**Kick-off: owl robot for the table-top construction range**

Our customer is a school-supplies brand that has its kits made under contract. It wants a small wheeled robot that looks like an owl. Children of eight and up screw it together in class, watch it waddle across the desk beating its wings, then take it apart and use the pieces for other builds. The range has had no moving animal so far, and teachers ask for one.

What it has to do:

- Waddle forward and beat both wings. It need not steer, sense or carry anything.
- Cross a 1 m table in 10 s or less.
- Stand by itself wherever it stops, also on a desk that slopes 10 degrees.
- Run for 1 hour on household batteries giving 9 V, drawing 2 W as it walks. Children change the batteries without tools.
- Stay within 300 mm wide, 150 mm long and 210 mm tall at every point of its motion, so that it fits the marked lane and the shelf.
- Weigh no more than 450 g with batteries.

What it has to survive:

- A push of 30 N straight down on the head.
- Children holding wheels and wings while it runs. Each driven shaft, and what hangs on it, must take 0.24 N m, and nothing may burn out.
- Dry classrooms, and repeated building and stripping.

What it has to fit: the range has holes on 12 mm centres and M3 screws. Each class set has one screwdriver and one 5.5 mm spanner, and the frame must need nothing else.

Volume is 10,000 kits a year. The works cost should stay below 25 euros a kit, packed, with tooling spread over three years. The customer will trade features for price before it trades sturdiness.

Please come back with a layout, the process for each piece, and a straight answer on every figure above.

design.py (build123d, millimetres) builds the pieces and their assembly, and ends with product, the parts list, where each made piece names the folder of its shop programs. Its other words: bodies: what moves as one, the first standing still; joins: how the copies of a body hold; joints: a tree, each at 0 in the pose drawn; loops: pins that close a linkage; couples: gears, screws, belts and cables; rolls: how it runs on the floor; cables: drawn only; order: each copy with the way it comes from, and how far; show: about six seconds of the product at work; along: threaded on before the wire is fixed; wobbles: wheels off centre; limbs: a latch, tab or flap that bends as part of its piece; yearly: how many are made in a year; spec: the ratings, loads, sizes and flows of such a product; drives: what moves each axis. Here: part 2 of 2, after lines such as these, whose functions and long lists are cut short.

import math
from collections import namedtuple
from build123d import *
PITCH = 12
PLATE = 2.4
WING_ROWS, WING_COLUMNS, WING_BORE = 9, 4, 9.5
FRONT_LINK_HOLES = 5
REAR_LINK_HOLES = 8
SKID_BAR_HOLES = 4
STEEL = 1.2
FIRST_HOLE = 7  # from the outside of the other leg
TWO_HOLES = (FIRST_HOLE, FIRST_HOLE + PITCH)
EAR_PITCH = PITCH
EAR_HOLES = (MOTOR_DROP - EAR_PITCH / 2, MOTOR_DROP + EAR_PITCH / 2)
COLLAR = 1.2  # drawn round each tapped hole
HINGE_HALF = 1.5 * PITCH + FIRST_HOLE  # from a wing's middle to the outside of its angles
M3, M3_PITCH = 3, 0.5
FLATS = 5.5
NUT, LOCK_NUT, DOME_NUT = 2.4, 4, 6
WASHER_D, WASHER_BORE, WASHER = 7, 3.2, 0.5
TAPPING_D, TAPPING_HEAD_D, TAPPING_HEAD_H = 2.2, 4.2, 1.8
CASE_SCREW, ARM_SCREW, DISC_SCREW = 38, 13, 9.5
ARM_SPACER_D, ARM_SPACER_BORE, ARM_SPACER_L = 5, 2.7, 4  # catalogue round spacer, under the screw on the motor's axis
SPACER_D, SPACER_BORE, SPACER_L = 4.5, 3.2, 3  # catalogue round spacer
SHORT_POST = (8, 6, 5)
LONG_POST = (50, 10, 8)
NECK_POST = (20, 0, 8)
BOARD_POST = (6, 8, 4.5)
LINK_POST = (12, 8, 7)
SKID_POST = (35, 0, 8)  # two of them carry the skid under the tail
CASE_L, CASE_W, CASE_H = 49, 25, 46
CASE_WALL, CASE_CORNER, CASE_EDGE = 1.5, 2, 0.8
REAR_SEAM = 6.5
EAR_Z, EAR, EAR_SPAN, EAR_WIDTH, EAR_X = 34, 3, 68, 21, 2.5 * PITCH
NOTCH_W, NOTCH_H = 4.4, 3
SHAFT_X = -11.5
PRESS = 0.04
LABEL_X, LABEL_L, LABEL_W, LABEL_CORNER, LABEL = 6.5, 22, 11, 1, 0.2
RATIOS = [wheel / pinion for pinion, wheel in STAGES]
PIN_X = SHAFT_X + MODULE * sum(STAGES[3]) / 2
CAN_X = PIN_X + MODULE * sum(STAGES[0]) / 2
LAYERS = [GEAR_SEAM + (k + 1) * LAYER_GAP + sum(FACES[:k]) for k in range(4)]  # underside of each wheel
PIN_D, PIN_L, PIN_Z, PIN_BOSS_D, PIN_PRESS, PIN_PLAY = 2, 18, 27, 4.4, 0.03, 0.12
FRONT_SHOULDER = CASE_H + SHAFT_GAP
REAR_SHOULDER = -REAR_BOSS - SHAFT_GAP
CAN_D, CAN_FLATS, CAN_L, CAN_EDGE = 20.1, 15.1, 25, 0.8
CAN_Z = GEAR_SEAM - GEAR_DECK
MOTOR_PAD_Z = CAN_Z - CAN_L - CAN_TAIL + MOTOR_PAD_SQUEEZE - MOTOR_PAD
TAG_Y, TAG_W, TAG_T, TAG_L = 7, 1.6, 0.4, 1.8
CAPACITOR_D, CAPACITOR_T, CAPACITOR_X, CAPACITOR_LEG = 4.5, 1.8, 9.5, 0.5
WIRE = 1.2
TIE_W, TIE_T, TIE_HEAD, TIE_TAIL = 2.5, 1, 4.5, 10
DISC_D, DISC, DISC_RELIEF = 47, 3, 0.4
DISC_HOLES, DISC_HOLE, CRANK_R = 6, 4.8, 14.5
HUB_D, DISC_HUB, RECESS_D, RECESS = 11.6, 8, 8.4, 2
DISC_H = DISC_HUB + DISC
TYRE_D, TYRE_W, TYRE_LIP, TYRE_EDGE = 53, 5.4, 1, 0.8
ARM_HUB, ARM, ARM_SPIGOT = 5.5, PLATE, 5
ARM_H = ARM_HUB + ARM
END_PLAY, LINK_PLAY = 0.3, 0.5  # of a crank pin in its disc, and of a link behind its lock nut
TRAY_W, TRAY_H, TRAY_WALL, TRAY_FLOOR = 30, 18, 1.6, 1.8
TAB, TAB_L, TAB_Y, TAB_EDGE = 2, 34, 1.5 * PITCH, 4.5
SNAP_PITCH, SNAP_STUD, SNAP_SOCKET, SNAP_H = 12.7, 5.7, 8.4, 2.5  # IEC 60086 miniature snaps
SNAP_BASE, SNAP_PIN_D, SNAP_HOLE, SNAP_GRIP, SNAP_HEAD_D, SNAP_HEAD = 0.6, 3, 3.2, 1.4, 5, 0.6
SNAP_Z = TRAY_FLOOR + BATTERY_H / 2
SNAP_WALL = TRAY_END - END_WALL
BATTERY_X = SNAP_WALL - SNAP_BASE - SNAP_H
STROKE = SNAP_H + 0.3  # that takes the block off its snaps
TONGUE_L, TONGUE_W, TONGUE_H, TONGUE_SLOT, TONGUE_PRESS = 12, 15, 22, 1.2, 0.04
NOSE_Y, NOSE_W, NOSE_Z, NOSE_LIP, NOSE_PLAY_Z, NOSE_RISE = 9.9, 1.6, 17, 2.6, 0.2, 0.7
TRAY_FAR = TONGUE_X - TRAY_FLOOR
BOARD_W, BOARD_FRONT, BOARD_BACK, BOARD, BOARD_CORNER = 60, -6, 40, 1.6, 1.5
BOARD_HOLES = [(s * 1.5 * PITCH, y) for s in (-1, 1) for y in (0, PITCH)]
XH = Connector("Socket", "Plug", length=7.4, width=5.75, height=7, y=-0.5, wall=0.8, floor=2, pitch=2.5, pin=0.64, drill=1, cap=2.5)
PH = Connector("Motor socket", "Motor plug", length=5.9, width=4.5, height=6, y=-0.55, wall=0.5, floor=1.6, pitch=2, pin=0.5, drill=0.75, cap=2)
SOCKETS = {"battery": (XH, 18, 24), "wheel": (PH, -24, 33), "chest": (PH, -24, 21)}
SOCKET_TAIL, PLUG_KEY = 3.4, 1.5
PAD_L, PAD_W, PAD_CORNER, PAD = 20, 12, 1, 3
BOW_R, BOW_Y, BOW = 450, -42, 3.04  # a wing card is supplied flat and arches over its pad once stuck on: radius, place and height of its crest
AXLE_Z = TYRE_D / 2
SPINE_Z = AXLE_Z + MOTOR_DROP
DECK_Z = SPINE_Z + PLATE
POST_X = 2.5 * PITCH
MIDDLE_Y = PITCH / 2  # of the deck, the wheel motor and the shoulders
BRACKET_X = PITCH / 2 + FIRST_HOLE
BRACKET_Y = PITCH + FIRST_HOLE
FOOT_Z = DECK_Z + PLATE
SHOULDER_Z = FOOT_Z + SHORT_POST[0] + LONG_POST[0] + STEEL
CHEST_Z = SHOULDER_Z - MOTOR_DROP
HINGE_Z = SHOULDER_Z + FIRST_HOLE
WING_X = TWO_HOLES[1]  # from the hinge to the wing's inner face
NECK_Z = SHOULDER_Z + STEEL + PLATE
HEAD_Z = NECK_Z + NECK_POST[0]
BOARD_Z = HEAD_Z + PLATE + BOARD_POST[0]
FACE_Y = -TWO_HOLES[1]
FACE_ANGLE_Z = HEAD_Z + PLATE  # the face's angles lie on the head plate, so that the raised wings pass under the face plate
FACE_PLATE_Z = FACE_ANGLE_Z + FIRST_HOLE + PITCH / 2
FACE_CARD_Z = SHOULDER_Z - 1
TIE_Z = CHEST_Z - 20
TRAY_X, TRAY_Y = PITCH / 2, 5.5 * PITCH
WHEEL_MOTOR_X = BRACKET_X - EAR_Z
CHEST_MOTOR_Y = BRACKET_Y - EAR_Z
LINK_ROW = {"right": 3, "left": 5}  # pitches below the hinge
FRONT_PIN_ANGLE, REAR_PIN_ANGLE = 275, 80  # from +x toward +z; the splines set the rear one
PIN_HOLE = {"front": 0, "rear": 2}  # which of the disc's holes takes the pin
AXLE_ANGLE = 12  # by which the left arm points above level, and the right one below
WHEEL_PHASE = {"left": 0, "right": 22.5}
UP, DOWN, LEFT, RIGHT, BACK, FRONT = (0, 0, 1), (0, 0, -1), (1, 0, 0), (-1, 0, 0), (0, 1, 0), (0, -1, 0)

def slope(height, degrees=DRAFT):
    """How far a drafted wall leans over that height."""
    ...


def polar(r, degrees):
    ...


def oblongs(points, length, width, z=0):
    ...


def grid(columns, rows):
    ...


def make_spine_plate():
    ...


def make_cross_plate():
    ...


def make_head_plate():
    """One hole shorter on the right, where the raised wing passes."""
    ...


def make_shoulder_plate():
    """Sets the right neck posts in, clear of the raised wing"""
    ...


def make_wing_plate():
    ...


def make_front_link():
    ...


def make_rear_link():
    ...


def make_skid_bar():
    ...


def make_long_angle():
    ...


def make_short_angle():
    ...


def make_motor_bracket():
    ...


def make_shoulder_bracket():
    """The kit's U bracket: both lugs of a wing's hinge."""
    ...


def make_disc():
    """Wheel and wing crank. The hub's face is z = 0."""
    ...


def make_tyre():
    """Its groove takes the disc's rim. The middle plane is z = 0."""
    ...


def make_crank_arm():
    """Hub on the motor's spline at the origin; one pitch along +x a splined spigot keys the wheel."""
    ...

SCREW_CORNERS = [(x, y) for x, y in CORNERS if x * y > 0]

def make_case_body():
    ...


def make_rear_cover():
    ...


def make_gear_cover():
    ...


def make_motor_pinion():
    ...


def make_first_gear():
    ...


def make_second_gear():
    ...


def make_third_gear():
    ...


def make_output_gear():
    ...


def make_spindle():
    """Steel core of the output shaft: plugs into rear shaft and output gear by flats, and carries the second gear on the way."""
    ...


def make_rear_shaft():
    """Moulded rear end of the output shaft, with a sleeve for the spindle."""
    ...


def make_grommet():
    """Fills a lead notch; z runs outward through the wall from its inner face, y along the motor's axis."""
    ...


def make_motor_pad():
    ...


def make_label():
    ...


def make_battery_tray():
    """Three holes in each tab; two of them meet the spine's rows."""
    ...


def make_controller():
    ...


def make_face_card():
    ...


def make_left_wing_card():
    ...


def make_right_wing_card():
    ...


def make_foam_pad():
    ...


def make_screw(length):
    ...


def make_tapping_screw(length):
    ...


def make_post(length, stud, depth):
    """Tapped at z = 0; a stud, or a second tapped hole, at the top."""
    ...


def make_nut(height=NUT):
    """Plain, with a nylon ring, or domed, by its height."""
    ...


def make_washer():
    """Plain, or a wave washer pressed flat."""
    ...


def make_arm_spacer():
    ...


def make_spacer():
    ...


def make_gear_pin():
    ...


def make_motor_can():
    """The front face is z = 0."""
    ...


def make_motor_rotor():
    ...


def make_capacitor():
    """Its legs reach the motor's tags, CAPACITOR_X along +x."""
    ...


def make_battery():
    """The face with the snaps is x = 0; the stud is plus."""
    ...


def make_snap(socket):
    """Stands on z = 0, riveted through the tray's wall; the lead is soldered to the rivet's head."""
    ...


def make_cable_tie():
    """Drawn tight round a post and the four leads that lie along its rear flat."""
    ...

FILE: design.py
def make_socket(kind):
    """The origin lies between its pins."""
    with BuildPart() as part:
        extrude(oblongs([(0, kind.y)], kind.length, kind.width), kind.height)
        extrude(oblongs([(0, kind.y)], kind.length - 2 * kind.wall, kind.width - 2 * kind.wall, kind.floor), kind.height, mode=Mode.SUBTRACT)
        extrude(oblongs([(0, kind.y - kind.width / 2)], PLUG_KEY, kind.width / 2, kind.floor), kind.height, mode=Mode.SUBTRACT)
        extrude(oblongs([(s * kind.pitch / 2, 0) for s in (-1, 1)], kind.pin, kind.pin), -SOCKET_TAIL)
    return part.part


def make_plug(kind):
    """In its socket's frame; the rib keys it."""
    with BuildPart() as part:
        extrude(oblongs([(0, kind.y)], kind.length - 2 * kind.wall + PRESS, kind.width - 2 * kind.wall, kind.floor), kind.height - kind.floor)
        extrude(oblongs([(0, kind.y + kind.wall - kind.width / 2)], PLUG_KEY - 0.1, 2 * kind.wall, kind.floor), kind.height - kind.floor)
        extrude(oblongs([(0, kind.y)], kind.length, kind.width, kind.height), kind.cap)
    return part.part


# ================================================================ places
def at(point, up=UP, x=None):
    """A piece's origin at point, its z along up."""
    return Location(Plane(point, x_dir=x or (BACK if abs(up[0]) > 0.5 else LEFT), z_dir=up))


def spot(place, point=(0, 0, 0)):
    return [round(v, 3) for v in (place * Pos(*point)).position]


def way(place, direction=UP):
    return [round(v, 6) for v in (place * Pos(*direction)).position - place.position]


def turned(degrees):
    return Rot(0, 0, degrees)


FLIP = Rot(180, 0, 0)
PLACES = {}  # piece: {role: [places]}


def put(piece, role, *places):
    PLACES.setdefault(piece, {}).setdefault(role, []).extend(places)


def places(piece):
    return [place for group in PLACES[piece].values() for place in group]


def names(piece, *roles):
    """The copies of a piece that have one of these roles."""
    tags = [role for role, group in PLACES[piece].items() for _ in group]
    return [f"{piece}-{k + 1}" for k, role in enumerate(tags) if role in roles or not roles]


def name(piece, role=None):
    return (names(piece, role) if role else names(piece))[0]


def bolt(role, length, grip, *heads):
    """Screws at these places, each with its nut beyond the grip."""
    put(f"Screw M3x{length}", role, *heads)
    put("Nut", role, *[head * Pos(0, 0, -grip) * FLIP for head in heads])


def wing_angle(side, pin, link):
    """How far out the wing stands, in degrees, when its link reaches a crank pin at (x, z)."""
    sign, drop, out = SIDES[side], LINK_ROW[side] * PITCH, WING_X - FIRST_HOLE
    dx, dz = sign * pin[0] - POST_X, pin[1] - HINGE_Z
    span, rocker = math.hypot(dx, dz), math.hypot(drop, out)
    return math.degrees(math.atan2(dx, -dz) + math.acos((span**2 + rocker**2 - link**2) / (2 * span * rocker)) - math.atan2(out, drop))


def crank_pin(degrees):
    x, z = polar(CRANK_R, degrees)
    return (SHAFT_X + x, CHEST_Z + z)


SIDES = {"left": 1, "right": -1}
BOTH = (-1, 1)

# Gear motors: each one's frame, and the angle of its output
MOTORS = {"wheel": at((WHEEL_MOTOR_X, MIDDLE_Y, AXLE_Z), LEFT, BACK), "chest": at((0, CHEST_MOTOR_Y, CHEST_Z), BACK, LEFT)}
OUTPUT_ANGLE = {"wheel": -AXLE_ANGLE, "chest": -FRONT_PIN_ANGLE}
LEAD_END = {"wheel": 1, "chest": -1}
TRAIN = ("Output gear", "Third gear", "Second gear", "First gear", "Motor pinion")
TRAIN_X = (SHAFT_X, PIN_X, SHAFT_X, PIN_X, CAN_X)
for motor, frame in MOTORS.items():
    for piece in ("Case body", "Rear cover", "Gear cover"):
        put(piece, motor, frame)
    turn = OUTPUT_ANGLE[motor]
    for piece in ("Rear shaft", "Spindle"):
        put(piece, motor, frame * Pos(SHAFT_X, 0) * turned(turn))
    for piece, x, ratio in zip(TRAIN, TRAIN_X, [-1] + RATIOS[::-1]):
        turn *= -ratio
        put(piece, motor, frame * Pos(x, 0) * turned(turn))
    put("Motor can", motor, frame * Pos(CAN_X, 0, CAN_Z))
    put("Motor rotor", motor, frame * Pos(CAN_X, 0, CAN_Z))
    put("Motor pad", motor, frame * Pos(CAN_X, 0, MOTOR_PAD_Z))
    put("Capacitor", motor, frame * Pos(CAN_X - CAPACITOR_X, 0, CAN_Z - CAN_L - 1))
    put("Gear pin", motor, frame * Pos(PIN_X, 0, PIN_Z))
    put("Grommet", motor, frame * at((LEAD_END[motor] * (CASE_L / 2 - CASE_WALL - slope(REAR_SEAM)), 0, CASE_WALL + NOTCH_H / 2), (LEAD_END[motor], 0, 0)))
    put("Case screw", motor, *[frame * at((x, y, 0), DOWN) for x, y in SCREW_CORNERS])
    put("Label", motor, frame * at((LABEL_X, 0, 0), DOWN))
    put("Screw M3x8", f"{motor} ears", *[frame * Pos(sx * EAR_X, sy * EAR_PITCH / 2, EAR_Z + EAR) for sx in BOTH for sy in BOTH])
put("Motor bracket", "wheel", *[at((BRACKET_X, MIDDLE_Y + s * EAR_X, SPINE_Z), DOWN, RIGHT) for s in BOTH])
SHAFT_ENDS = {motor: (frame * Pos(SHAFT_X, 0, FRONT_SHOULDER), frame * Pos(SHAFT_X, 0, REAR_SHOULDER) * FLIP) for motor, frame in MOTORS.items()}

# Base and tail
put("Spine plate", "base", at((0, 2 * PITCH, SPINE_Z)))
put("Cross plate", "deck", at((0, MIDDLE_Y, DECK_Z)))
bolt("spine", 8, PLATE + STEEL, *[at((sx * PITCH / 2, MIDDLE_Y + sy * EAR_X, DECK_Z)) for sy in BOTH for sx in BOTH])
bolt("deck", 8, 2 * PLATE, at((PITCH / 2, 0, FOOT_Z)), at((-PITCH / 2, PITCH, FOOT_Z)))
TRAY = at((TRAY_X, TRAY_Y, DECK_Z))
put("Battery tray", "tail", TRAY)
put("Snap socket", "tail", TRAY * at((SNAP_WALL, -SNAP_PITCH / 2, SNAP_Z), RIGHT))
put("Snap stud", "tail", TRAY * at((SNAP_WALL, SNAP_PITCH / 2, SNAP_Z), RIGHT))
put("Battery", "tail", TRAY * Pos(BATTERY_X, 0, SNAP_Z))
bolt("tray", 8, TAB + PLATE, *[at((s * PITCH / 2, TRAY_Y - TAB_Y, DECK_Z + TAB)) for s in BOTH])
put("Screw M3x10", "skid", *[at((s * PITCH / 2, TRAY_Y + TAB_Y, DECK_Z + TAB)) for s in BOTH])
put("Skid post", "tail", *[at((s * PITCH / 2, TRAY_Y + TAB_Y, SPINE_Z), DOWN) for s in BOTH])
SKID = at((0, TRAY_Y + TAB_Y, SPINE_Z - SKID_POST[0] - PLATE))  # its two dome nuts slide on the floor
put("Skid bar", "tail", SKID)
put("Screw M3x8", "skid bar", *[SKID * Pos(s * PITCH / 2, 0) * FLIP for s in BOTH])
for x, _ in grid(SKID_BAR_HOLES, 1)[::SKID_BAR_HOLES - 1]:
    bolt("skid foot", 8, PLATE, SKID * Pos(x, 0, PLATE))
    put("Wave washer", "skid foot", SKID * Pos(x, 0, -NUT) * FLIP)
    put("Skid nut", "skid foot", SKID * Pos(x, 0, -NUT - WASHER) * FLIP)

# Wheels: the left arm points forward and up, the right one back and down
for side, end, turn in (("left", SHAFT_ENDS["wheel"][0], 180 - AXLE_ANGLE), ("right", SHAFT_ENDS["wheel"][1], AXLE_ANGLE)):
    arm = end * turned(turn)
    wheel = arm * Pos(PITCH, 0, ARM_H) * turned(WHEEL_PHASE[side])
    put("Crank arm", side, arm)
    put("Arm spacer", side, arm * Pos(0, 0, ARM_H))
    put("Arm screw", side, arm * Pos(0, 0, ARM_H + ARM_SPACER_L))
    put("Disc", f"{side} wheel", wheel)
    put("Tyre", side, wheel * Pos(0, 0, DISC_HUB + DISC / 2))
    put("Screw M3x16", f"{side} wheel", wheel * Pos(0, 0, DISC_H - RECESS))
    put("Lock nut", f"{side} wheel", wheel * Pos(0, 0, -ARM) * FLIP)

# Torso and shoulders
for side, s in SIDES.items():
    put("Screw M3x6", "foot", at((s * POST_X, 0, DECK_Z), DOWN))
    put("Short post", "foot", at((s * POST_X, 0, FOOT_Z)))
    put("Long post", side, at((s * POST_X, 0, FOOT_Z + SHORT_POST[0])))
    put("Motor bracket", side, at((s * POST_X, BRACKET_Y, SHOULDER_Z), DOWN, FRONT))
    put("Shoulder bracket", side, at((s * POST_X, MIDDLE_Y, SHOULDER_Z), UP, BACK))
    seat = SHOULDER_Z + STEEL + (PLATE if side == "right" else 0)
    bolt(f"{side} shoulder", 10, seat - SHOULDER_Z + STEEL, at((s * POST_X, PITCH, SHOULDER_Z - STEEL), DOWN))
    put("Nut", "stud", at((s * POST_X, 0, seat)))
put("Cable tie", "torso", at((-POST_X, 0, TIE_Z)))
put("Shoulder plate", "torso", at((-POST_X + PITCH / 2, MIDDLE_Y, SHOULDER_Z + STEEL)))
put("Neck post", "left", *[at((POST_X, y, NECK_Z)) for y in (0, PITCH)])
put("Neck post", "right", *[at((PITCH - POST_X, y, NECK_Z)) for y in (0, PITCH)])
put("Screw M3x8", "neck", *[at((PITCH - POST_X, y, NECK_Z - PLATE), DOWN) for y in (0, PITCH)])

# Head: face and controller
put("Head plate", "head", at((PITCH / 2, MIDDLE_Y, HEAD_Z)))
put("Screw M3x8", "head", *[at((POST_X, y, HEAD_Z + PLATE)) for y in (0, PITCH)])
for x, y in BOARD_HOLES:
    put("Board post", "left" if x > 0 else "right", at((x, y, BOARD_Z), DOWN))
    put("Screw M3x5", "board", at((x, y, BOARD_Z + BOARD)))
    if x > 0:
        put("Nut", "board", at((x, y, HEAD_Z), DOWN))
put("Controller", "head", at((0, 0, BOARD_Z)))
for lead, (kind, x, y) in SOCKETS.items():
    put(kind.socket, lead, at((x, y, BOARD_Z + BOARD)))
    put(kind.plug, lead, at((x, y, BOARD_Z + BOARD)))
put("Long angle", "face", *[at((s * PITCH / 2, FACE_Y, FACE_ANGLE_Z), UP, BACK) for s in BOTH])
bolt("face angle", 8, PLATE + STEEL, *[at((s * PITCH / 2, 0, FACE_ANGLE_Z + STEEL)) for s in BOTH])
put("Cross plate", "face", at((0, FACE_Y, FACE_PLATE_Z), FRONT))
bolt("face", 8, PLATE + STEEL, *[at((sx * PITCH / 2, FACE_Y - PLATE, FACE_PLATE_Z + sz * PITCH / 2), FRONT) for sx in BOTH for sz in BOTH])
put("Foam pad", "face", *[at((s * 2 * PITCH, FACE_Y - PLATE, FACE_PLATE_Z), FRONT, UP) for s in BOTH])
put("Face card", "face", at((0, FACE_Y - PLATE - PAD, FACE_CARD_Z), FRONT))

# Wings. In a wing's frame x points outward, z up along it, and +y to the end where its link is
LINKAGE = {
    "right": ("front", (FRONT_LINK_HOLES - 1) * PITCH, FRONT_PIN_ANGLE, SHAFT_ENDS["chest"][1]),
    "left": ("rear", (REAR_LINK_HOLES - 1) * PITCH, REAR_PIN_ANGLE, SHAFT_ENDS["chest"][0]),
}
WINGS, SWING, CRANK_PINS, WING_PINS = {}, {}, {}, {}
for side, (end, link, pin_angle, shaft_end) in LINKAGE.items():
    s, outer = SIDES[side], WING_X + PLATE
    drawn = wing_angle(side, crank_pin(pin_angle), link)
    beat = [wing_angle(side, crank_pin(a), link) - drawn for a in range(360)]
    SWING[side] = [math.floor(10 * min(beat)) / 10, math.ceil(10 * max(beat)) / 10]
    wing = WINGS[side] = Pos(s * POST_X, MIDDLE_Y, HINGE_Z) * turned(90 - 90 * s) * Rot(0, -drawn, 0)
    row_z = -LINK_ROW[side] * PITCH
    put("Wing plate", side, wing * at((WING_X, 0, -(WING_ROWS - 1) * PITCH / 2), LEFT))
    put("Long angle", side, *[wing * at((WING_X, e * HINGE_HALF, 0), RIGHT, (0, -e, 0)) for e in BOTH])
    bolt(f"{side} wing", 8, STEEL + PLATE, *[wing * at((WING_X - STEEL, y, 0), RIGHT) for y, _ in grid(WING_COLUMNS, 1)])
    put("Short angle", side, wing * at((WING_X, HINGE_HALF, row_z), RIGHT, FRONT))
    bolt(f"{side} link angle", 6, STEEL + PLATE, *[wing * at((WING_X - STEEL, HINGE_HALF - y, row_z), RIGHT) for y in TWO_HOLES])
    stand = wing * at((WING_X - FIRST_HOLE, HINGE_HALF, row_z), BACK)
    put("Link post", side, stand)
    put("Wave washer", side, stand * Pos(0, 0, -STEEL) * FLIP)
    put("Screw M3x5", side, stand * Pos(0, 0, -STEEL - WASHER) * FLIP)
    put("Lock nut", f"{side} link", stand * Pos(0, 0, LINK_POST[0] + PLATE + LINK_PLAY))
    put("Foam pad", side, wing * at((outer, -PAD_L / 2, BOW_Y), LEFT))
    put(f"{side.title()} wing card", side, wing * at((outer, 0, 0), LEFT, BACK))
    # Shoulder pivots: a lock nut clamps each screw to the wing's angle, and its end swings in a lug of the bracket
    for role, e in (("rear pivot", s), ("front pivot", -s)):
        head = wing * at((0, e * HINGE_HALF, 0), (0, e, 0))
        put("Screw M3x8", f"{side} {role}", head)
        put("Lock nut", f"{side} {role}", head * Pos(0, 0, -STEEL) * FLIP)
    # Crank: the screw clamps spacer, washer and link; the spacer turns in the disc
    disc = shaft_end * turned(-s * pin_angle)
    put("Disc", end, disc * turned(PIN_HOLE[end] * 360 / DISC_HOLES))
    put("Disc screw", end, disc * Pos(0, 0, DISC_H - RECESS))
    pin = disc * Pos(CRANK_R, 0, DISC_H + END_PLAY / 2 - SPACER_L)
    seat = pin * Pos(0, 0, SPACER_L + WASHER)
    put("Spacer", end, pin)
    put("Screw M3x12", end, pin * FLIP)
    put("Nylon washer", end, pin * Pos(0, 0, SPACER_L))
    put("Lock nut", end, seat * Pos(0, 0, PLATE))
    CRANK_PINS[end], WING_PINS[end] = seat.position, (stand * Pos(0, 0, LINK_POST[0] + LINK_PLAY / 2)).position
    put(f"{end.title()} link", end, at((CRANK_PINS[end] + WING_PINS[end]) / 2, (0, s, 0), WING_PINS[end] - CRANK_PINS[end]))

# The owl stands on both tyres and on the skid's lower nut
FEET = [place.position - Vector(0, 0, TYRE_D / 2) for place in places("Tyre")] + [(places("Skid nut")[-1] * Pos(0, 0, DOME_NUT)).position]
PLUMB = (FEET[2] - FEET[0]).cross(FEET[1] - FEET[0]).normalized()
STANCE = Location(Plane(PLUMB * PLUMB.dot(FEET[0]), x_dir=Vector(BACK).cross(PLUMB), z_dir=PLUMB)).inverse()


def copies(piece, shape):
    return [STANCE * place * shape for place in places(piece)]


if __name__ == "__main__":
    assembly = Compound(children=[
        *copies("Spine plate", make_spine_plate()),  # Spine plate
        *copies("Cross plate", make_cross_plate()),  # Cross plate
        *copies("Head plate", make_head_plate()),  # Head plate
        *copies("Shoulder plate", make_shoulder_plate()),  # Shoulder plate
        *copies("Wing plate", make_wing_plate()),  # Wing plate
        *copies("Front link", make_front_link()),  # Front link
        *copies("Rear link", make_rear_link()),  # Rear link
        *copies("Skid bar", make_skid_bar()),  # Skid bar
        *copies("Long angle", make_long_angle()),  # Long angle
        *copies("Short angle", make_short_angle()),  # Short angle
        *copies("Motor bracket", make_motor_bracket()),  # Motor bracket
        *copies("Shoulder bracket", make_shoulder_bracket()),  # Shoulder bracket
        *copies("Short post", make_post(*SHORT_POST)),  # Short post
        *copies("Long post", make_post(*LONG_POST)),  # Long post
        *copies("Neck post", make_post(*NECK_POST)),  # Neck post
        *copies("Board post", make_post(*BOARD_POST)),  # Board post
        *copies("Link post", make_post(*LINK_POST)),  # Link post
        *copies("Skid post", make_post(*SKID_POST)),  # Skid post
        *copies("Spacer", make_spacer()),  # Spacer
        *copies("Disc", make_disc()),  # Disc
        *copies("Tyre", make_tyre()),  # Tyre
        *copies("Crank arm", make_crank_arm()),  # Crank arm
        *copies("Case body", make_case_body()),  # Case body
        *copies("Rear cover", make_rear_cover()),  # Rear cover
        *copies("Gear cover", make_gear_cover()),  # Gear cover
        *copies("Motor pinion", make_motor_pinion()),  # Motor pinion
        *copies("First gear", make_first_gear()),  # First gear
        *copies("Second gear", make_second_gear()),  # Second gear
        *copies("Third gear", make_third_gear()),  # Third gear
        *copies("Output gear", make_output_gear()),  # Output gear
        *copies("Rear shaft", make_rear_shaft()),  # Rear shaft
        *copies("Spindle", make_spindle()),  # Spindle
        *copies("Grommet", make_grommet()),  # Grommet
        *copies("Motor pad", make_motor_pad()),  # Motor pad
        *copies("Label", make_label()),  # Label
        *copies("Battery tray", make_battery_tray()),  # Battery tray
        *copies("Controller", make_controller()),  # Controller
        *copies("Face card", make_face_card()),  # Face card
        *copies("Left wing card", make_left_wing_card()),  # Left wing card
        *copies("Right wing card", make_right_wing_card()),  # Right wing card
        *copies("Foam pad", make_foam_pad()),  # Foam pad
        *copies("Motor can", make_motor_can()),  # Motor can
        *copies("Motor rotor", make_motor_rotor()),  # Motor rotor
        *copies("Capacitor", make_capacitor()),  # Capacitor
        *copies("Gear pin", make_gear_pin()),  # Gear pin
        *copies("Battery", make_battery()),  # Battery
        *copies("Snap socket", make_snap(True)),  # Snap socket
        *copies("Snap stud", make_snap(False)),  # Snap stud
        *copies("Socket", make_socket(XH)),  # Socket
        *copies("Plug", make_plug(XH)),  # Plug
        *copies("Motor socket", make_socket(PH)),  # Motor socket
        *copies("Motor plug", make_plug(PH)),  # Motor plug
        *copies("Screw M3x5", make_screw(5)),  # Screw M3x5
        *copies("Screw M3x6", make_screw(6)),  # Screw M3x6
        *copies("Screw M3x8", make_screw(8)),  # Screw M3x8
        *copies("Screw M3x10", make_screw(10)),  # Screw M3x10
        *copies("Screw M3x12", make_screw(12)),  # Screw M3x12
        *copies("Screw M3x16", make_screw(16)),  # Screw M3x16
        *copies("Case screw", make_tapping_screw(CASE_SCREW)),  # Case screw
        *copies("Arm screw", make_tapping_screw(ARM_SCREW)),  # Arm screw
        *copies("Disc screw", make_tapping_screw(DISC_SCREW)),  # Disc screw
        *copies("Nut", make_nut()),  # Nut
        *copies("Lock nut", make_nut(LOCK_NUT)),  # Lock nut
        *copies("Skid nut", make_nut(DOME_NUT)),  # Skid nut
        *copies("Wave washer", make_washer()),  # Wave washer
        *copies("Nylon washer", make_washer()),  # Nylon washer
        *copies("Arm spacer", make_arm_spacer()),  # Arm spacer
        *copies("Cable tie", make_cable_tie()),  # Cable tie
    ])


# ================================================================ product
def made(piece, material, finish):
    return {piece: {"folder": piece.lower().replace(" ", "_"), "material": material, "finish": finish}}


def thread(start, end, male=False):
    return {"male": male, "d": M3, "pitch": M3_PITCH, "from": list(start), "to": list(end)}


def bought_post(length, stud, depth):
    top = thread((0, 0, length + stud), (0, 0, length), male=True) if stud else thread((0, 0, length), (0, 0, length - depth))
    ends = f"male-female, stud {stud}" if stud else "female-female"
    return {"bought": f"hexagon spacer M3 x {length}, {FLATS} AF, {ends}, nickel-plated brass", "material": "brass", "finish": NICKEL, "threads": [thread((0, 0, 0), (0, 0, depth)), top]}


BLACK, NICKEL = "#1b1c1e plastic", "nickel"
RED_BROWN = "#7d2c24 paint"
POSTS = {"Short post": SHORT_POST, "Long post": LONG_POST, "Neck post": NECK_POST, "Board post": BOARD_POST, "Link post": LINK_POST, "Skid post": SKID_POST}
PIECES = {piece: bought_post(*sizes) for piece, sizes in POSTS.items()}
for piece in ("Spine plate", "Cross plate", "Head plate", "Shoulder plate", "Wing plate", "Front link", "Rear link", "Skid bar", "Crank arm", "Case body", "Rear cover", "Gear cover", "Battery tray"):
    PIECES |= made(piece, "ABS", BLACK)
for piece in ("Long angle", "Short angle", "Motor bracket", "Shoulder bracket"):
    PIECES |= made(piece, "steel DC01", NICKEL)
PIECES["Motor bracket"]["threads"] = [thread((0, 0, z), (STEEL + COLLAR, 0, z)) for z in EAR_HOLES]
for row in (
    ("Disc", "ABS", "#55585c plastic"), ("Tyre", "rubber NR", "black rubber"), ("Grommet", "rubber EPDM", "black rubber"),
    ("Motor pinion", "PA6", "white plastic"), ("First gear", "acetal (POM)", "white plastic"), ("Second gear", "PA6", "white plastic"),
    ("Third gear", "acetal (POM)", "white plastic"), ("Output gear", "PA6", BLACK), ("Rear shaft", "acetal (POM)", BLACK), ("Spindle", "steel", "steel"),
    ("Controller", "FR4", "#c9cbcc plastic"), ("Label", "card", "white paint"), ("Face card", "card", RED_BROWN), ("Foam pad", "foam", BLACK),
    ("Left wing card", "card", RED_BROWN), ("Right wing card", "card", RED_BROWN), ("Motor pad", "foam", BLACK),
):
    PIECES |= made(*row)
MOTOR_130 = "brushed DC motor 130 with knurled shaft, 6 V, 9000 rpm, 1 A and 4.5 mN m stalled"
PIECES |= {
    **{f"Screw M3x{length}": {"bought": f"ISO7045 M3x{length}", "finish": NICKEL} for length in (5, 6, 8, 10, 12, 16)},
    "Spacer": {"bought": f"round spacer for M3, {SPACER_D} x {SPACER_BORE} x {SPACER_L}, nickel-plated brass", "material": "brass", "finish": NICKEL},
    "Case screw": {"bought": f"TAPPING {TAPPING_D}x{CASE_SCREW}", "finish": NICKEL},
    "Arm screw": {"bought": f"TAPPING {TAPPING_D}x{ARM_SCREW}", "finish": NICKEL},
    "Disc screw": {"bought": f"TAPPING {TAPPING_D}x{DISC_SCREW}", "finish": "blackened steel"},
    "Nut": {"bought": "ISO4032 M3", "finish": NICKEL},
    "Lock nut": {"bought": "ISO10511 M3", "finish": NICKEL},
    "Skid nut": {"bought": "DIN1587 M3", "finish": NICKEL},
    "Wave washer": {"bought": "DIN137 M3", "finish": NICKEL},
    "Cable tie": {"bought": f"releasable nylon cable tie 2.5 x 100, cut off {TIE_TAIL} past its head", "material": "PA6", "finish": "black plastic", "grams": 0.2, "flexible": True},
    "Nylon washer": {"bought": "NYLON M3"},
    "Arm spacer": {"bought": f"round spacer for M2.5, {ARM_SPACER_D} x {ARM_SPACER_BORE} x {ARM_SPACER_L}, nickel-plated brass", "material": "brass", "finish": NICKEL},
    "Gear pin": {"bought": f"ISO2338 {PIN_D}x{PIN_L}"},
    "Motor can": {"bought": MOTOR_130, "material": "steel", "finish": "zinc steel", "grams": 16},
    "Motor rotor": {"bought": MOTOR_130, "material": "steel", "finish": "steel", "grams": 0.8},
    "Capacitor": {"bought": "ceramic disc capacitor 100 nF 50 V", "material": "ceramic", "finish": "#c8802a plastic", "grams": 0.2},
    "Battery": {"bought": "alkaline battery 6LR61, 9 V, 550 mAh", "material": "steel", "finish": "#c9a227 paint", "grams": 46},
    "Snap socket": {"bought": "9 V battery snap, socket contact with rivet shank", "material": "brass", "finish": NICKEL, "grams": 0.4, "set": True},
    "Snap stud": {"bought": "9 V battery snap, stud contact with rivet shank", "material": "brass", "finish": NICKEL, "grams": 0.4, "set": True},
    "Socket": {"bought": "JST B2B-XH-A board socket, 2 poles, 3 A", "material": "PA6", "finish": "white plastic", "grams": 0.3},
    "Plug": {"bought": "JST XHP-2 keyed plug with crimp contacts, 3 A", "material": "PA6", "finish": "white plastic", "grams": 0.3},
    "Motor socket": {"bought": "JST B2B-PH-K board socket, 2 poles, 2 A", "material": "PA6", "finish": "white plastic", "grams": 0.2},
    "Motor plug": {"bought": "JST PHR-2 keyed plug with crimp contacts, 2 A", "material": "PA6", "finish": "white plastic", "grams": 0.2},
}


def of(role, *pieces):
    """The copies of these pieces that have that role."""
    return [copy for piece in pieces for copy in names(piece, role)]


def bolts(role, length):
    return of(role, f"Screw M3x{length}", "Nut")


def hinge(body, on, point, axis, **words):
    return {"name": body, "type": "hinge", "on": on, "moves": body, "at": spot(STANCE, point), "axis": way(STANCE, axis), **words}


BODIES = {
    "frame": [],
    "axle": of("wheel", "Output gear", "Rear shaft", "Spindle")
    + [copy for side in SIDES for copy in of(side, "Crank arm", "Arm spacer", "Arm screw", "Tyre") + of(f"{side} wheel", "Disc", "Screw M3x16", "Lock nut")],
    "crank": of("chest", "Output gear", "Rear shaft", "Spindle") + names("Disc", "front", "rear") + names("Disc screw"),
}
JOINTS = [hinge(output, "frame", spot(MOTORS[motor], (SHAFT_X, 0, CASE_H / 2)), way(MOTORS[motor])) for motor, output in (("wheel", "axle"), ("chest", "crank"))]
LOOPS, COUPLES, DRIVES, JOINS = [], [], [], []
for side, (end, *_) in LINKAGE.items():
    wing, link, card = f"{side} wing", f"{end} link", f"{side.title()} wing card"
    BODIES[wing] = (of(side, "Wing plate", "Long angle", "Short angle", "Link post", "Wave washer", "Screw M3x5", "Foam pad", card)
                    + bolts(wing, 8) + bolts(f"{side} link angle", 6) + of(f"{side} link", "Lock nut")
                    + of(f"{side} front pivot", "Screw M3x8", "Lock nut") + of(f"{side} rear pivot", "Screw M3x8", "Lock nut"))
    BODIES[link] = of(end, f"{end.title()} link", "Spacer", "Screw M3x12", "Nylon washer", "Lock nut")
    JOINTS += [hinge(wing, "frame", spot(WINGS[side]), (0, -SIDES[side], 0), range=SWING[side]), hinge(link, "crank", CRANK_PINS[end], BACK)]
    LOOPS.append({"between": [link, wing], "at": spot(STANCE, WING_PINS[end]), "axis": way(STANCE, BACK)})
    JOINS += [[pad, other, "glue"] for pad in names("Foam pad", side) for other in of(side, "Wing plate", card)]

# At 6 V each motor runs free at 9000 rpm on 0.1 A. At the controller's limit of 0.8 A it gives 3.5 mN m; through 115:1 at 60%, greased, that is 0.24 N m, and 78 rpm free.
# The rated torque takes 0.33 A. The controller ramps each start and stop over 0.5 s and holds the axle to 60 rpm (4.7 V), so that both wheels stay on the floor.
RATED, STALL, SPEEDS = 0.08, 0.24, {"axle": 360, "crank": 470}
for motor, output in (("wheel", "axle"), ("chest", "crank")):
    driver = output
    for before, piece, x, ratio, z in zip(TRAIN, TRAIN[1:], TRAIN_X[1:], RATIOS[::-1], LAYERS[::-1]):
        body = f"{motor} rotor" if piece == "Motor pinion" else f"{motor} {piece.lower()}"
        BODIES[body] = of(motor, piece) + (of(motor, "Motor rotor") if piece == "Motor pinion" else [])
        JOINTS.append(hinge(body, "frame", spot(MOTORS[motor], (x, 0, z)), way(MOTORS[motor])))
        COUPLES.append({"follows": body, "drive": driver, "ratio": -ratio, "between": of(motor, piece, before)})
        driver = body
    DRIVES.append({"joint": output, "by": of(motor, "Motor can", "Motor rotor"), "rated": RATED, "peak": STALL, "speed": SPEEDS[output]})
    JOINS += [
        [*of(motor, "Motor pinion", "Motor rotor"), "press"],
        [*of(motor, "Gear pin", "Case body"), "press"],  # it also lies shut in between two blind holes
        [*of(motor, "Spindle", "Output gear"), "press"],  # the flats carry the torque, and the covers keep the three together
        [*of(motor, "Spindle", "Rear shaft"), "press"],
        [*of(motor, "Capacitor", "Motor can"), "solder"], [*of(motor, "Label", "Rear cover"), "glue"], [*of(motor, "Motor pad", "Rear cover"), "glue"],
    ]
JOINS += [[pad, other, "glue"] for pad in names("Foam pad", "face") for other in of("face", "Cross plate", "Face card")]
for snap in ("Snap socket", "Snap stud"):
    JOINS += [[name(snap), name("Battery tray"), "stake"]]
    JOINS += [[name(snap), name("Battery"), "press"]]  # the socket's spring fingers snap over the stud's bulb
JOINS += [[name("Tyre", side), name("Disc", f"{side} wheel"), "press"] for side in SIDES]  # stretched over the rim
JOINS += [[name("Cable tie"), name("Long post", "right"), "tie"]]
for lead, (kind, _, _) in SOCKETS.items():
    JOINS += [[name(kind.socket, lead), name("Controller"), "solder"]]
    JOINS += [[*of(lead, kind.plug, kind.socket), "press"]]  # its contacts and two ribs hold the plug

# The tray's tongue gives 4 N a millimetre, and bends back by the snaps' stroke to let the block in and out
TONGUE = {
    "name": "battery tongue", "of": name("Battery tray"), "at": spot(STANCE * TRAY, (TRAY_FAR + TONGUE_L - 0.5, 0, TRAY_FLOOR / 2)), "axis": way(STANCE, FRONT), "range": [0, 10],
    "box": [[TRAY_FAR - 1, TRAY_WALL + TONGUE_SLOT / 2 - TRAY_W / 2, -1], [TRAY_FAR + TONGUE_L - 0.5, TRAY_W / 2 - TRAY_WALL - TONGUE_SLOT / 2, TONGUE_H + 1]],
}


# ---- Order of assembly
def step(copies, direction=None, travel=20):
    return {"put": copies, "from": way(STANCE, direction), "travel": travel} if direction else {"put": copies}


def led_in(copies, *moves, **words):
    """Copies whose way, from their place outward, has several straight moves."""
    return {"put": copies, "path": [way(STANCE, move) for move in moves], **words}


def along(piece, role, sign=1, travel=20):
    """Copies that come in along their own axis."""
    return step(names(piece, role), way(PLACES[piece][role][0], (0, 0, sign)), travel)


def screwed(role, length, travel=20):
    return [along(f"Screw M3x{length}", role, travel=travel), along("Nut", role, travel=travel)]


def group(title, *steps):
    return {"group": title, "steps": list(steps)}


def gear_motor(motor):
    below = lambda *pieces: step(of(motor, *pieces), way(MOTORS[motor], DOWN), 65)
    above = lambda piece: step(of(motor, piece), way(MOTORS[motor]), 30)
    return group(
        f"{motor} motor", step(of(motor, "Case body")), below("Motor can", "Motor rotor"), below("Capacitor"), above("Motor pinion"), above("Gear pin"),
        group(f"{motor} shaft", step(of(motor, "Rear shaft")), above("Spindle")), step([f"@{motor} shaft"], way(MOTORS[motor], DOWN), 65),
        *[above(piece) for piece in TRAIN[3::-1]], above("Gear cover"), below("Grommet"),
        group(f"{motor} cover", step(of(motor, "Rear cover")), above("Motor pad")), step([f"@{motor} cover"], way(MOTORS[motor], DOWN), 65), below("Case screw"), below("Label"))


def shoulder_group(side):
    inset = [group("shoulder plate", step(names("Shoulder plate")), step(of("right", "Neck post"), UP), along("Screw M3x8", "neck")), step(["@shoulder plate"], UP)]
    return group(
        f"{side} shoulder", step(of(side, "Motor bracket")), step(of(side, "Shoulder bracket"), UP),
        *(inset if side == "right" else []), along("Screw M3x10", f"{side} shoulder", travel=35), along("Nut", f"{side} shoulder"))


def wing_group(side):
    inward, outward = way(WINGS[side], RIGHT), way(WINGS[side], LEFT)
    return group(
        f"{side} wing", step(of(side, "Wing plate")), step(of(side, "Long angle"), inward), *screwed(f"{side} wing", 8),
        step(of(side, "Short angle"), inward), *screwed(f"{side} link angle", 6), along("Link post", side), along("Wave washer", side), along("Screw M3x5", side),
        step(of(side, "Foam pad"), outward), step(names(f"{side.title()} wing card"), outward))


def wheel_steps(side):
    outward, wheel = way(PLACES["Crank arm"][side][0]), f"{side} wheel"
    return [
        step(of(side, "Crank arm"), outward), along("Arm spacer", side), along("Arm screw", side),
        group(wheel, step(of(wheel, "Disc")), step(of(side, "Tyre"), outward)), step([f"@{wheel}"], outward),
        step(of(wheel, "Lock nut"), DOWN, 30), along("Screw M3x16", wheel, travel=25),
    ]


def wing_steps(side):
    """Each pivot's lock nut is held between the wing's angle and the lug, and its screw is driven through all three."""
    pivots = [[step(of(f"{side} {role}", "Lock nut"), UP), along("Screw M3x8", f"{side} {role}")] for role in ("front pivot", "rear pivot")]
    return [wing_group(side), step([f"@{side} wing"], way(WINGS[side], LEFT), 40), *pivots[0], *pivots[1]]


def crank_steps(side):
    """The crank pin is tightened on the bench, where a driver holds its head; disc and link then go on together."""
    end, outward = LINKAGE[side][0], (0, SIDES[side], 0)
    return [
        group(f"{end} crank", step(of(end, "Disc")), along("Spacer", end), along("Screw M3x12", end), along("Nylon washer", end),
              step(of(end, f"{end.title()} link"), outward), along("Lock nut", end)),
        led_in([f"@{end} crank"], (0, SIDES[side] * 8.5, 0), (0, 0, 80)), along("Disc screw", end), along("Lock nut", f"{side} link"),
    ]

ORDER = [
    gear_motor("wheel"), step(["@wheel motor"]), step(of("wheel", "Motor bracket"), RIGHT, 40), along("Screw M3x8", "wheel ears"),
    group("tray", step(names("Battery tray")), step(names("Snap socket") + names("Snap stud"), RIGHT, 8)),
    group("deck", step(of("deck", "Cross plate")), step(of("foot", "Short post"), UP), along("Screw M3x6", "foot")),
    group("spine", step(names("Spine plate")), step(["@deck"], UP), *screwed("deck", 8), step(["@tray"], UP), *screwed("tray", 8),
          along("Skid post", "tail"), along("Screw M3x10", "skid"), step(names("Skid bar"), DOWN), along("Screw M3x8", "skid bar"),
          *screwed("skid foot", 8, 12), along("Wave washer", "skid foot"), along("Skid nut", "skid foot")),
    step(["@spine"], UP, 50), along("Screw M3x8", "spine"),
    *[led_in([nut], (0, 0, -4.6), (0, math.copysign(30, place.position.Y), 0)) for nut, place in zip(names("Nut", "spine"), PLACES["Nut"]["spine"])],
    step(names("Long post"), UP),
    gear_motor("chest"),
    *[shoulder_group(side) for side in SIDES],
    group("chest", step(["@chest motor"]), *[step([f"@{side} shoulder"], (s, 0, 0), 30) for side, s in SIDES.items()], along("Screw M3x8", "chest ears")),
    step(["@chest"], UP, 50), along("Nut", "stud"), step(of("left", "Neck post"), UP),
    *[s for side in SIDES for s in wheel_steps(side)],
    *[s for side in SIDES for s in wing_steps(side)],
    *[s for side in SIDES for s in crank_steps(side)],
    group("head", step(names("Head plate")), step(of("left", "Board post"), UP), along("Nut", "board"),
          step(of("face", "Long angle"), FRONT, 25), *screwed("face angle", 8), step(of("face", "Cross plate"), FRONT), *screwed("face", 8, 10)),
    step(["@head"], UP, 30), along("Screw M3x8", "head"), step(of("right", "Board post"), UP),
    group("controller", step(names("Controller")), step(names("Socket") + names("Motor socket"), UP)),
    step(["@controller"], UP, 30), along("Screw M3x5", "board"), step(names("Plug") + names("Motor plug"), UP), {"put": names("Cable tie"), "in_place": "tied"},
    step(of("face", "Foam pad"), FRONT), step(names("Face card"), UP, 80),
    # The block goes in tilted, its far end first under the lips, and so bends the tongue by the stroke only
    led_in(names("Battery"), (-STROKE, 0, 0), (0, 0, 25), aside={TONGUE["name"]: way(STANCE, (-STROKE - NOSE_LIP, 0, 0))}),
]


# ---- Leads: red and black, 24 AWG, 3 A
def tangent(points, k):
    return list((Vector(points[min(k + 1, len(points) - 1)][0]) - Vector(points[max(k - 1, 0)][0])).normalized())


def wire(colour, points):
    """points: (place, direction or None). No lead crosses a joint."""
    return {"d": WIRE, "finish": f"{colour} plastic", "through": [["frame", spot(STANCE, p), way(STANCE, d or tangent(points, k))] for k, (p, d) in enumerate(points)]}


def out_of_motor(motor, s):
    """From a tag of the motor out through the grommet"""
    frame, end, low, notch = MOTORS[motor], LEAD_END[motor], CASE_WALL + 1.2, CASE_WALL + NOTCH_H / 2
    tag = [(CAN_X + TAG_W / 2, s * TAG_Y, low)] if end > 0 else [(CAN_X, s * (TAG_Y + 0.9), low), (SHAFT_X, s * (TAG_Y + 0.5), low)]
    through = [(end * x, s * WIRE / 2, notch) for x in (CASE_L / 2 - 2.6, CASE_L / 2 + 1)]
    return [(spot(frame, p), way(frame, (end, 0, 0))) for p in tag + through]


def up_the_torso(lane):
    """Through the tie on the right post, up beside the chest motor, over it, and up behind the head plate; lanes lie side by side"""
    y, over = 4.5 + lane * (WIRE + 0.2), CHEST_Z + CASE_W / 2 + 2.2
    x = 3 - y
    tied = [((-POST_X + (lane - 1.5) * WIRE, (FLATS + WIRE) / 2, TIE_Z + s * TIE_W), UP) for s in BOTH]
    return [*tied, ((-28.5, y, over - 5), UP), ((-23.5, y, over), LEFT), ((-14, y, over), LEFT), ((x, 17, over), BACK), ((x, 23, over + 6), UP)]


def into_plug(lead, s):
    kind, x, y = SOCKETS[lead]
    top = BOARD_Z + BOARD + kind.height + kind.cap
    return [((x + s * kind.pitch / 2, y, top + 2), DOWN), ((x + s * kind.pitch / 2, y, top), DOWN)]


def battery_lead(s):
    pin, g = spot(TRAY, (SNAP_WALL + SNAP_GRIP + SNAP_HEAD, s * SNAP_PITCH / 2, SNAP_Z)), 0.7 * s
    return [
        (pin, LEFT), ((pin[0] + 5, pin[1], pin[2] - 5), DOWN), ((32, TRAY_Y - 5 + 2 * s, SPINE_Z + 0.8), None), ((19, 46 + 2 * g, SPINE_Z - 1.5), None),
        ((6, 42.3 + g, SPINE_Z - 3), RIGHT), ((-10, 42.3 + g, SPINE_Z - 3), RIGHT), ((-22 - g, 38 + g, DECK_Z), None), ((-27 - g, 16 + g, FOOT_Z + 6), None),
        *up_the_torso(2.5 + s / 2),
        ((-2 - g, 28.5 + g, HINGE_Z + 5), None), ((10, 35 + g, HEAD_Z - 5.5), LEFT), ((23, 36 + g, HEAD_Z - 4), None), ((34, 36 + g, BOARD_Z - 2), None),
        ((36, 36 + g, BOARD_Z + 7), UP), ((33.5, 35 + g, BOARD_Z + 16), None), ((25, 30 + g, BOARD_Z + 21), None), *into_plug("battery", s),
    ]


def wheel_lead(s):
    g, x = 0.7 * s, -1.5 - 1.4 * (0.5 + s / 2)
    return [
        *out_of_motor("wheel", s), ((-18 - g, 36.5, AXLE_Z + 6), UP), ((-20 - g, 29, SPINE_Z + 1), None), ((-26 - g, 13 + g, FOOT_Z + 3.5), None),
        *up_the_torso(0.5 + s / 2),
        ((x, 23, HEAD_Z - 1), UP), ((x - 2, 29, BOARD_Z - 3.5), None), ((x - 13, BOARD_BACK + 1, BOARD_Z - 3.5), None), ((x - 18, BOARD_BACK + 8, BOARD_Z + 6), UP),
        ((x - 21, BOARD_BACK, BOARD_Z + 19), FRONT), *into_plug("wheel", -s),
    ]


def chest_lead(s):
    g = 0.7 * s
    return [
        *out_of_motor("chest", s), ((-30 - g, -12, CHEST_Z + 5), UP), ((-20 - g, -11.5, HINGE_Z - 2), UP), ((-20 - g, -11.5, BOARD_Z + 6), UP),
        ((-22 - g, 4, BOARD_Z + 21), BACK), *into_plug("chest", -s),
    ]


# Rails
#   BAT 9 V behind 1.7 ohm: the 6LR61 block, by the battery lead to socket J1 (3 A) and fuse F1 (resettable, holds 1.1 A).
#       It gives 0.22 A in the gait (2 W; about 350 mAh at that drain), 0.6 A with one motor at its limit, 1.6 A with both
#   VM  8.5 V in the gait, 7.8 V with one motor at its limit, 5.8 V with both (4.2 V from a block that is part used): behind the transistor
#       against reversed poles and that of slide switch SW1, the only stop; feeds both bridges (from 3.5 V) and the regulator
#   3.3 V, 10 mA: MCP1703A (from 3.5 V); feeds the ATtiny84 and the lamp
# Loads, each pulsed at 31 kHz with a duty that follows VM and keeps its shunt under 0.8 A, and switched off after 0.5 s of stall
#   wheel motor, 4.7 V: bridge A (AO3401A and AO3400A, 4 A), fuse F2 (resettable, holds 0.35 A, trips at 0.75 A), socket J2 (2 A), the wheel lead
#   chest motor, 6 V: bridge B (the same), fuse F3 (the same), socket J3 (2 A), the chest lead
#   start key SW2 on the board, to the ATtiny84, which also reads both shunts and VM; there is no brake or encoder
CABLES = [wire(colour, lead(s)) for lead in (battery_lead, wheel_lead, chest_lead) for colour, s in (("#b3261e", -1), ("black", 1))]

product = {
    "name": "Owl robot of a construction kit",
    "yearly": 10000,
    "pieces": PIECES,
    "bodies": BODIES,
    "joins": JOINS,
    "joints": JOINTS,
    "loops": LOOPS,
    "couples": COUPLES,
    "drives": DRIVES,
    "limbs": [TONGUE],
    "rolls": {"along": list(FRONT), "wheels": [["axle", tyre] for tyre in names("Tyre")], "driven_by": "axle", "wobbles": True},
    "cables": CABLES,
    "order": ORDER,
    "show": [
        {"move": {"crank": 720}, "seconds": 2, "steady": True},
        {"move": {"axle": 360}, "seconds": 1.5, "steady": True},
        {"move": {"axle": 1080, "crank": 1800}, "seconds": 2.5, "steady": True},
    ],
    "spec": {
        "size": [185, 134, 183], "grams": 375, "volts": 9, "watts": 2, "run_hours": 1,
        "loads": [{"joint": joint, "newton_metres": STALL} for joint in ("axle", "crank")] + [{"on": name("Head plate"), "newtons": 30, "way": list(DOWN)}],
    },
}
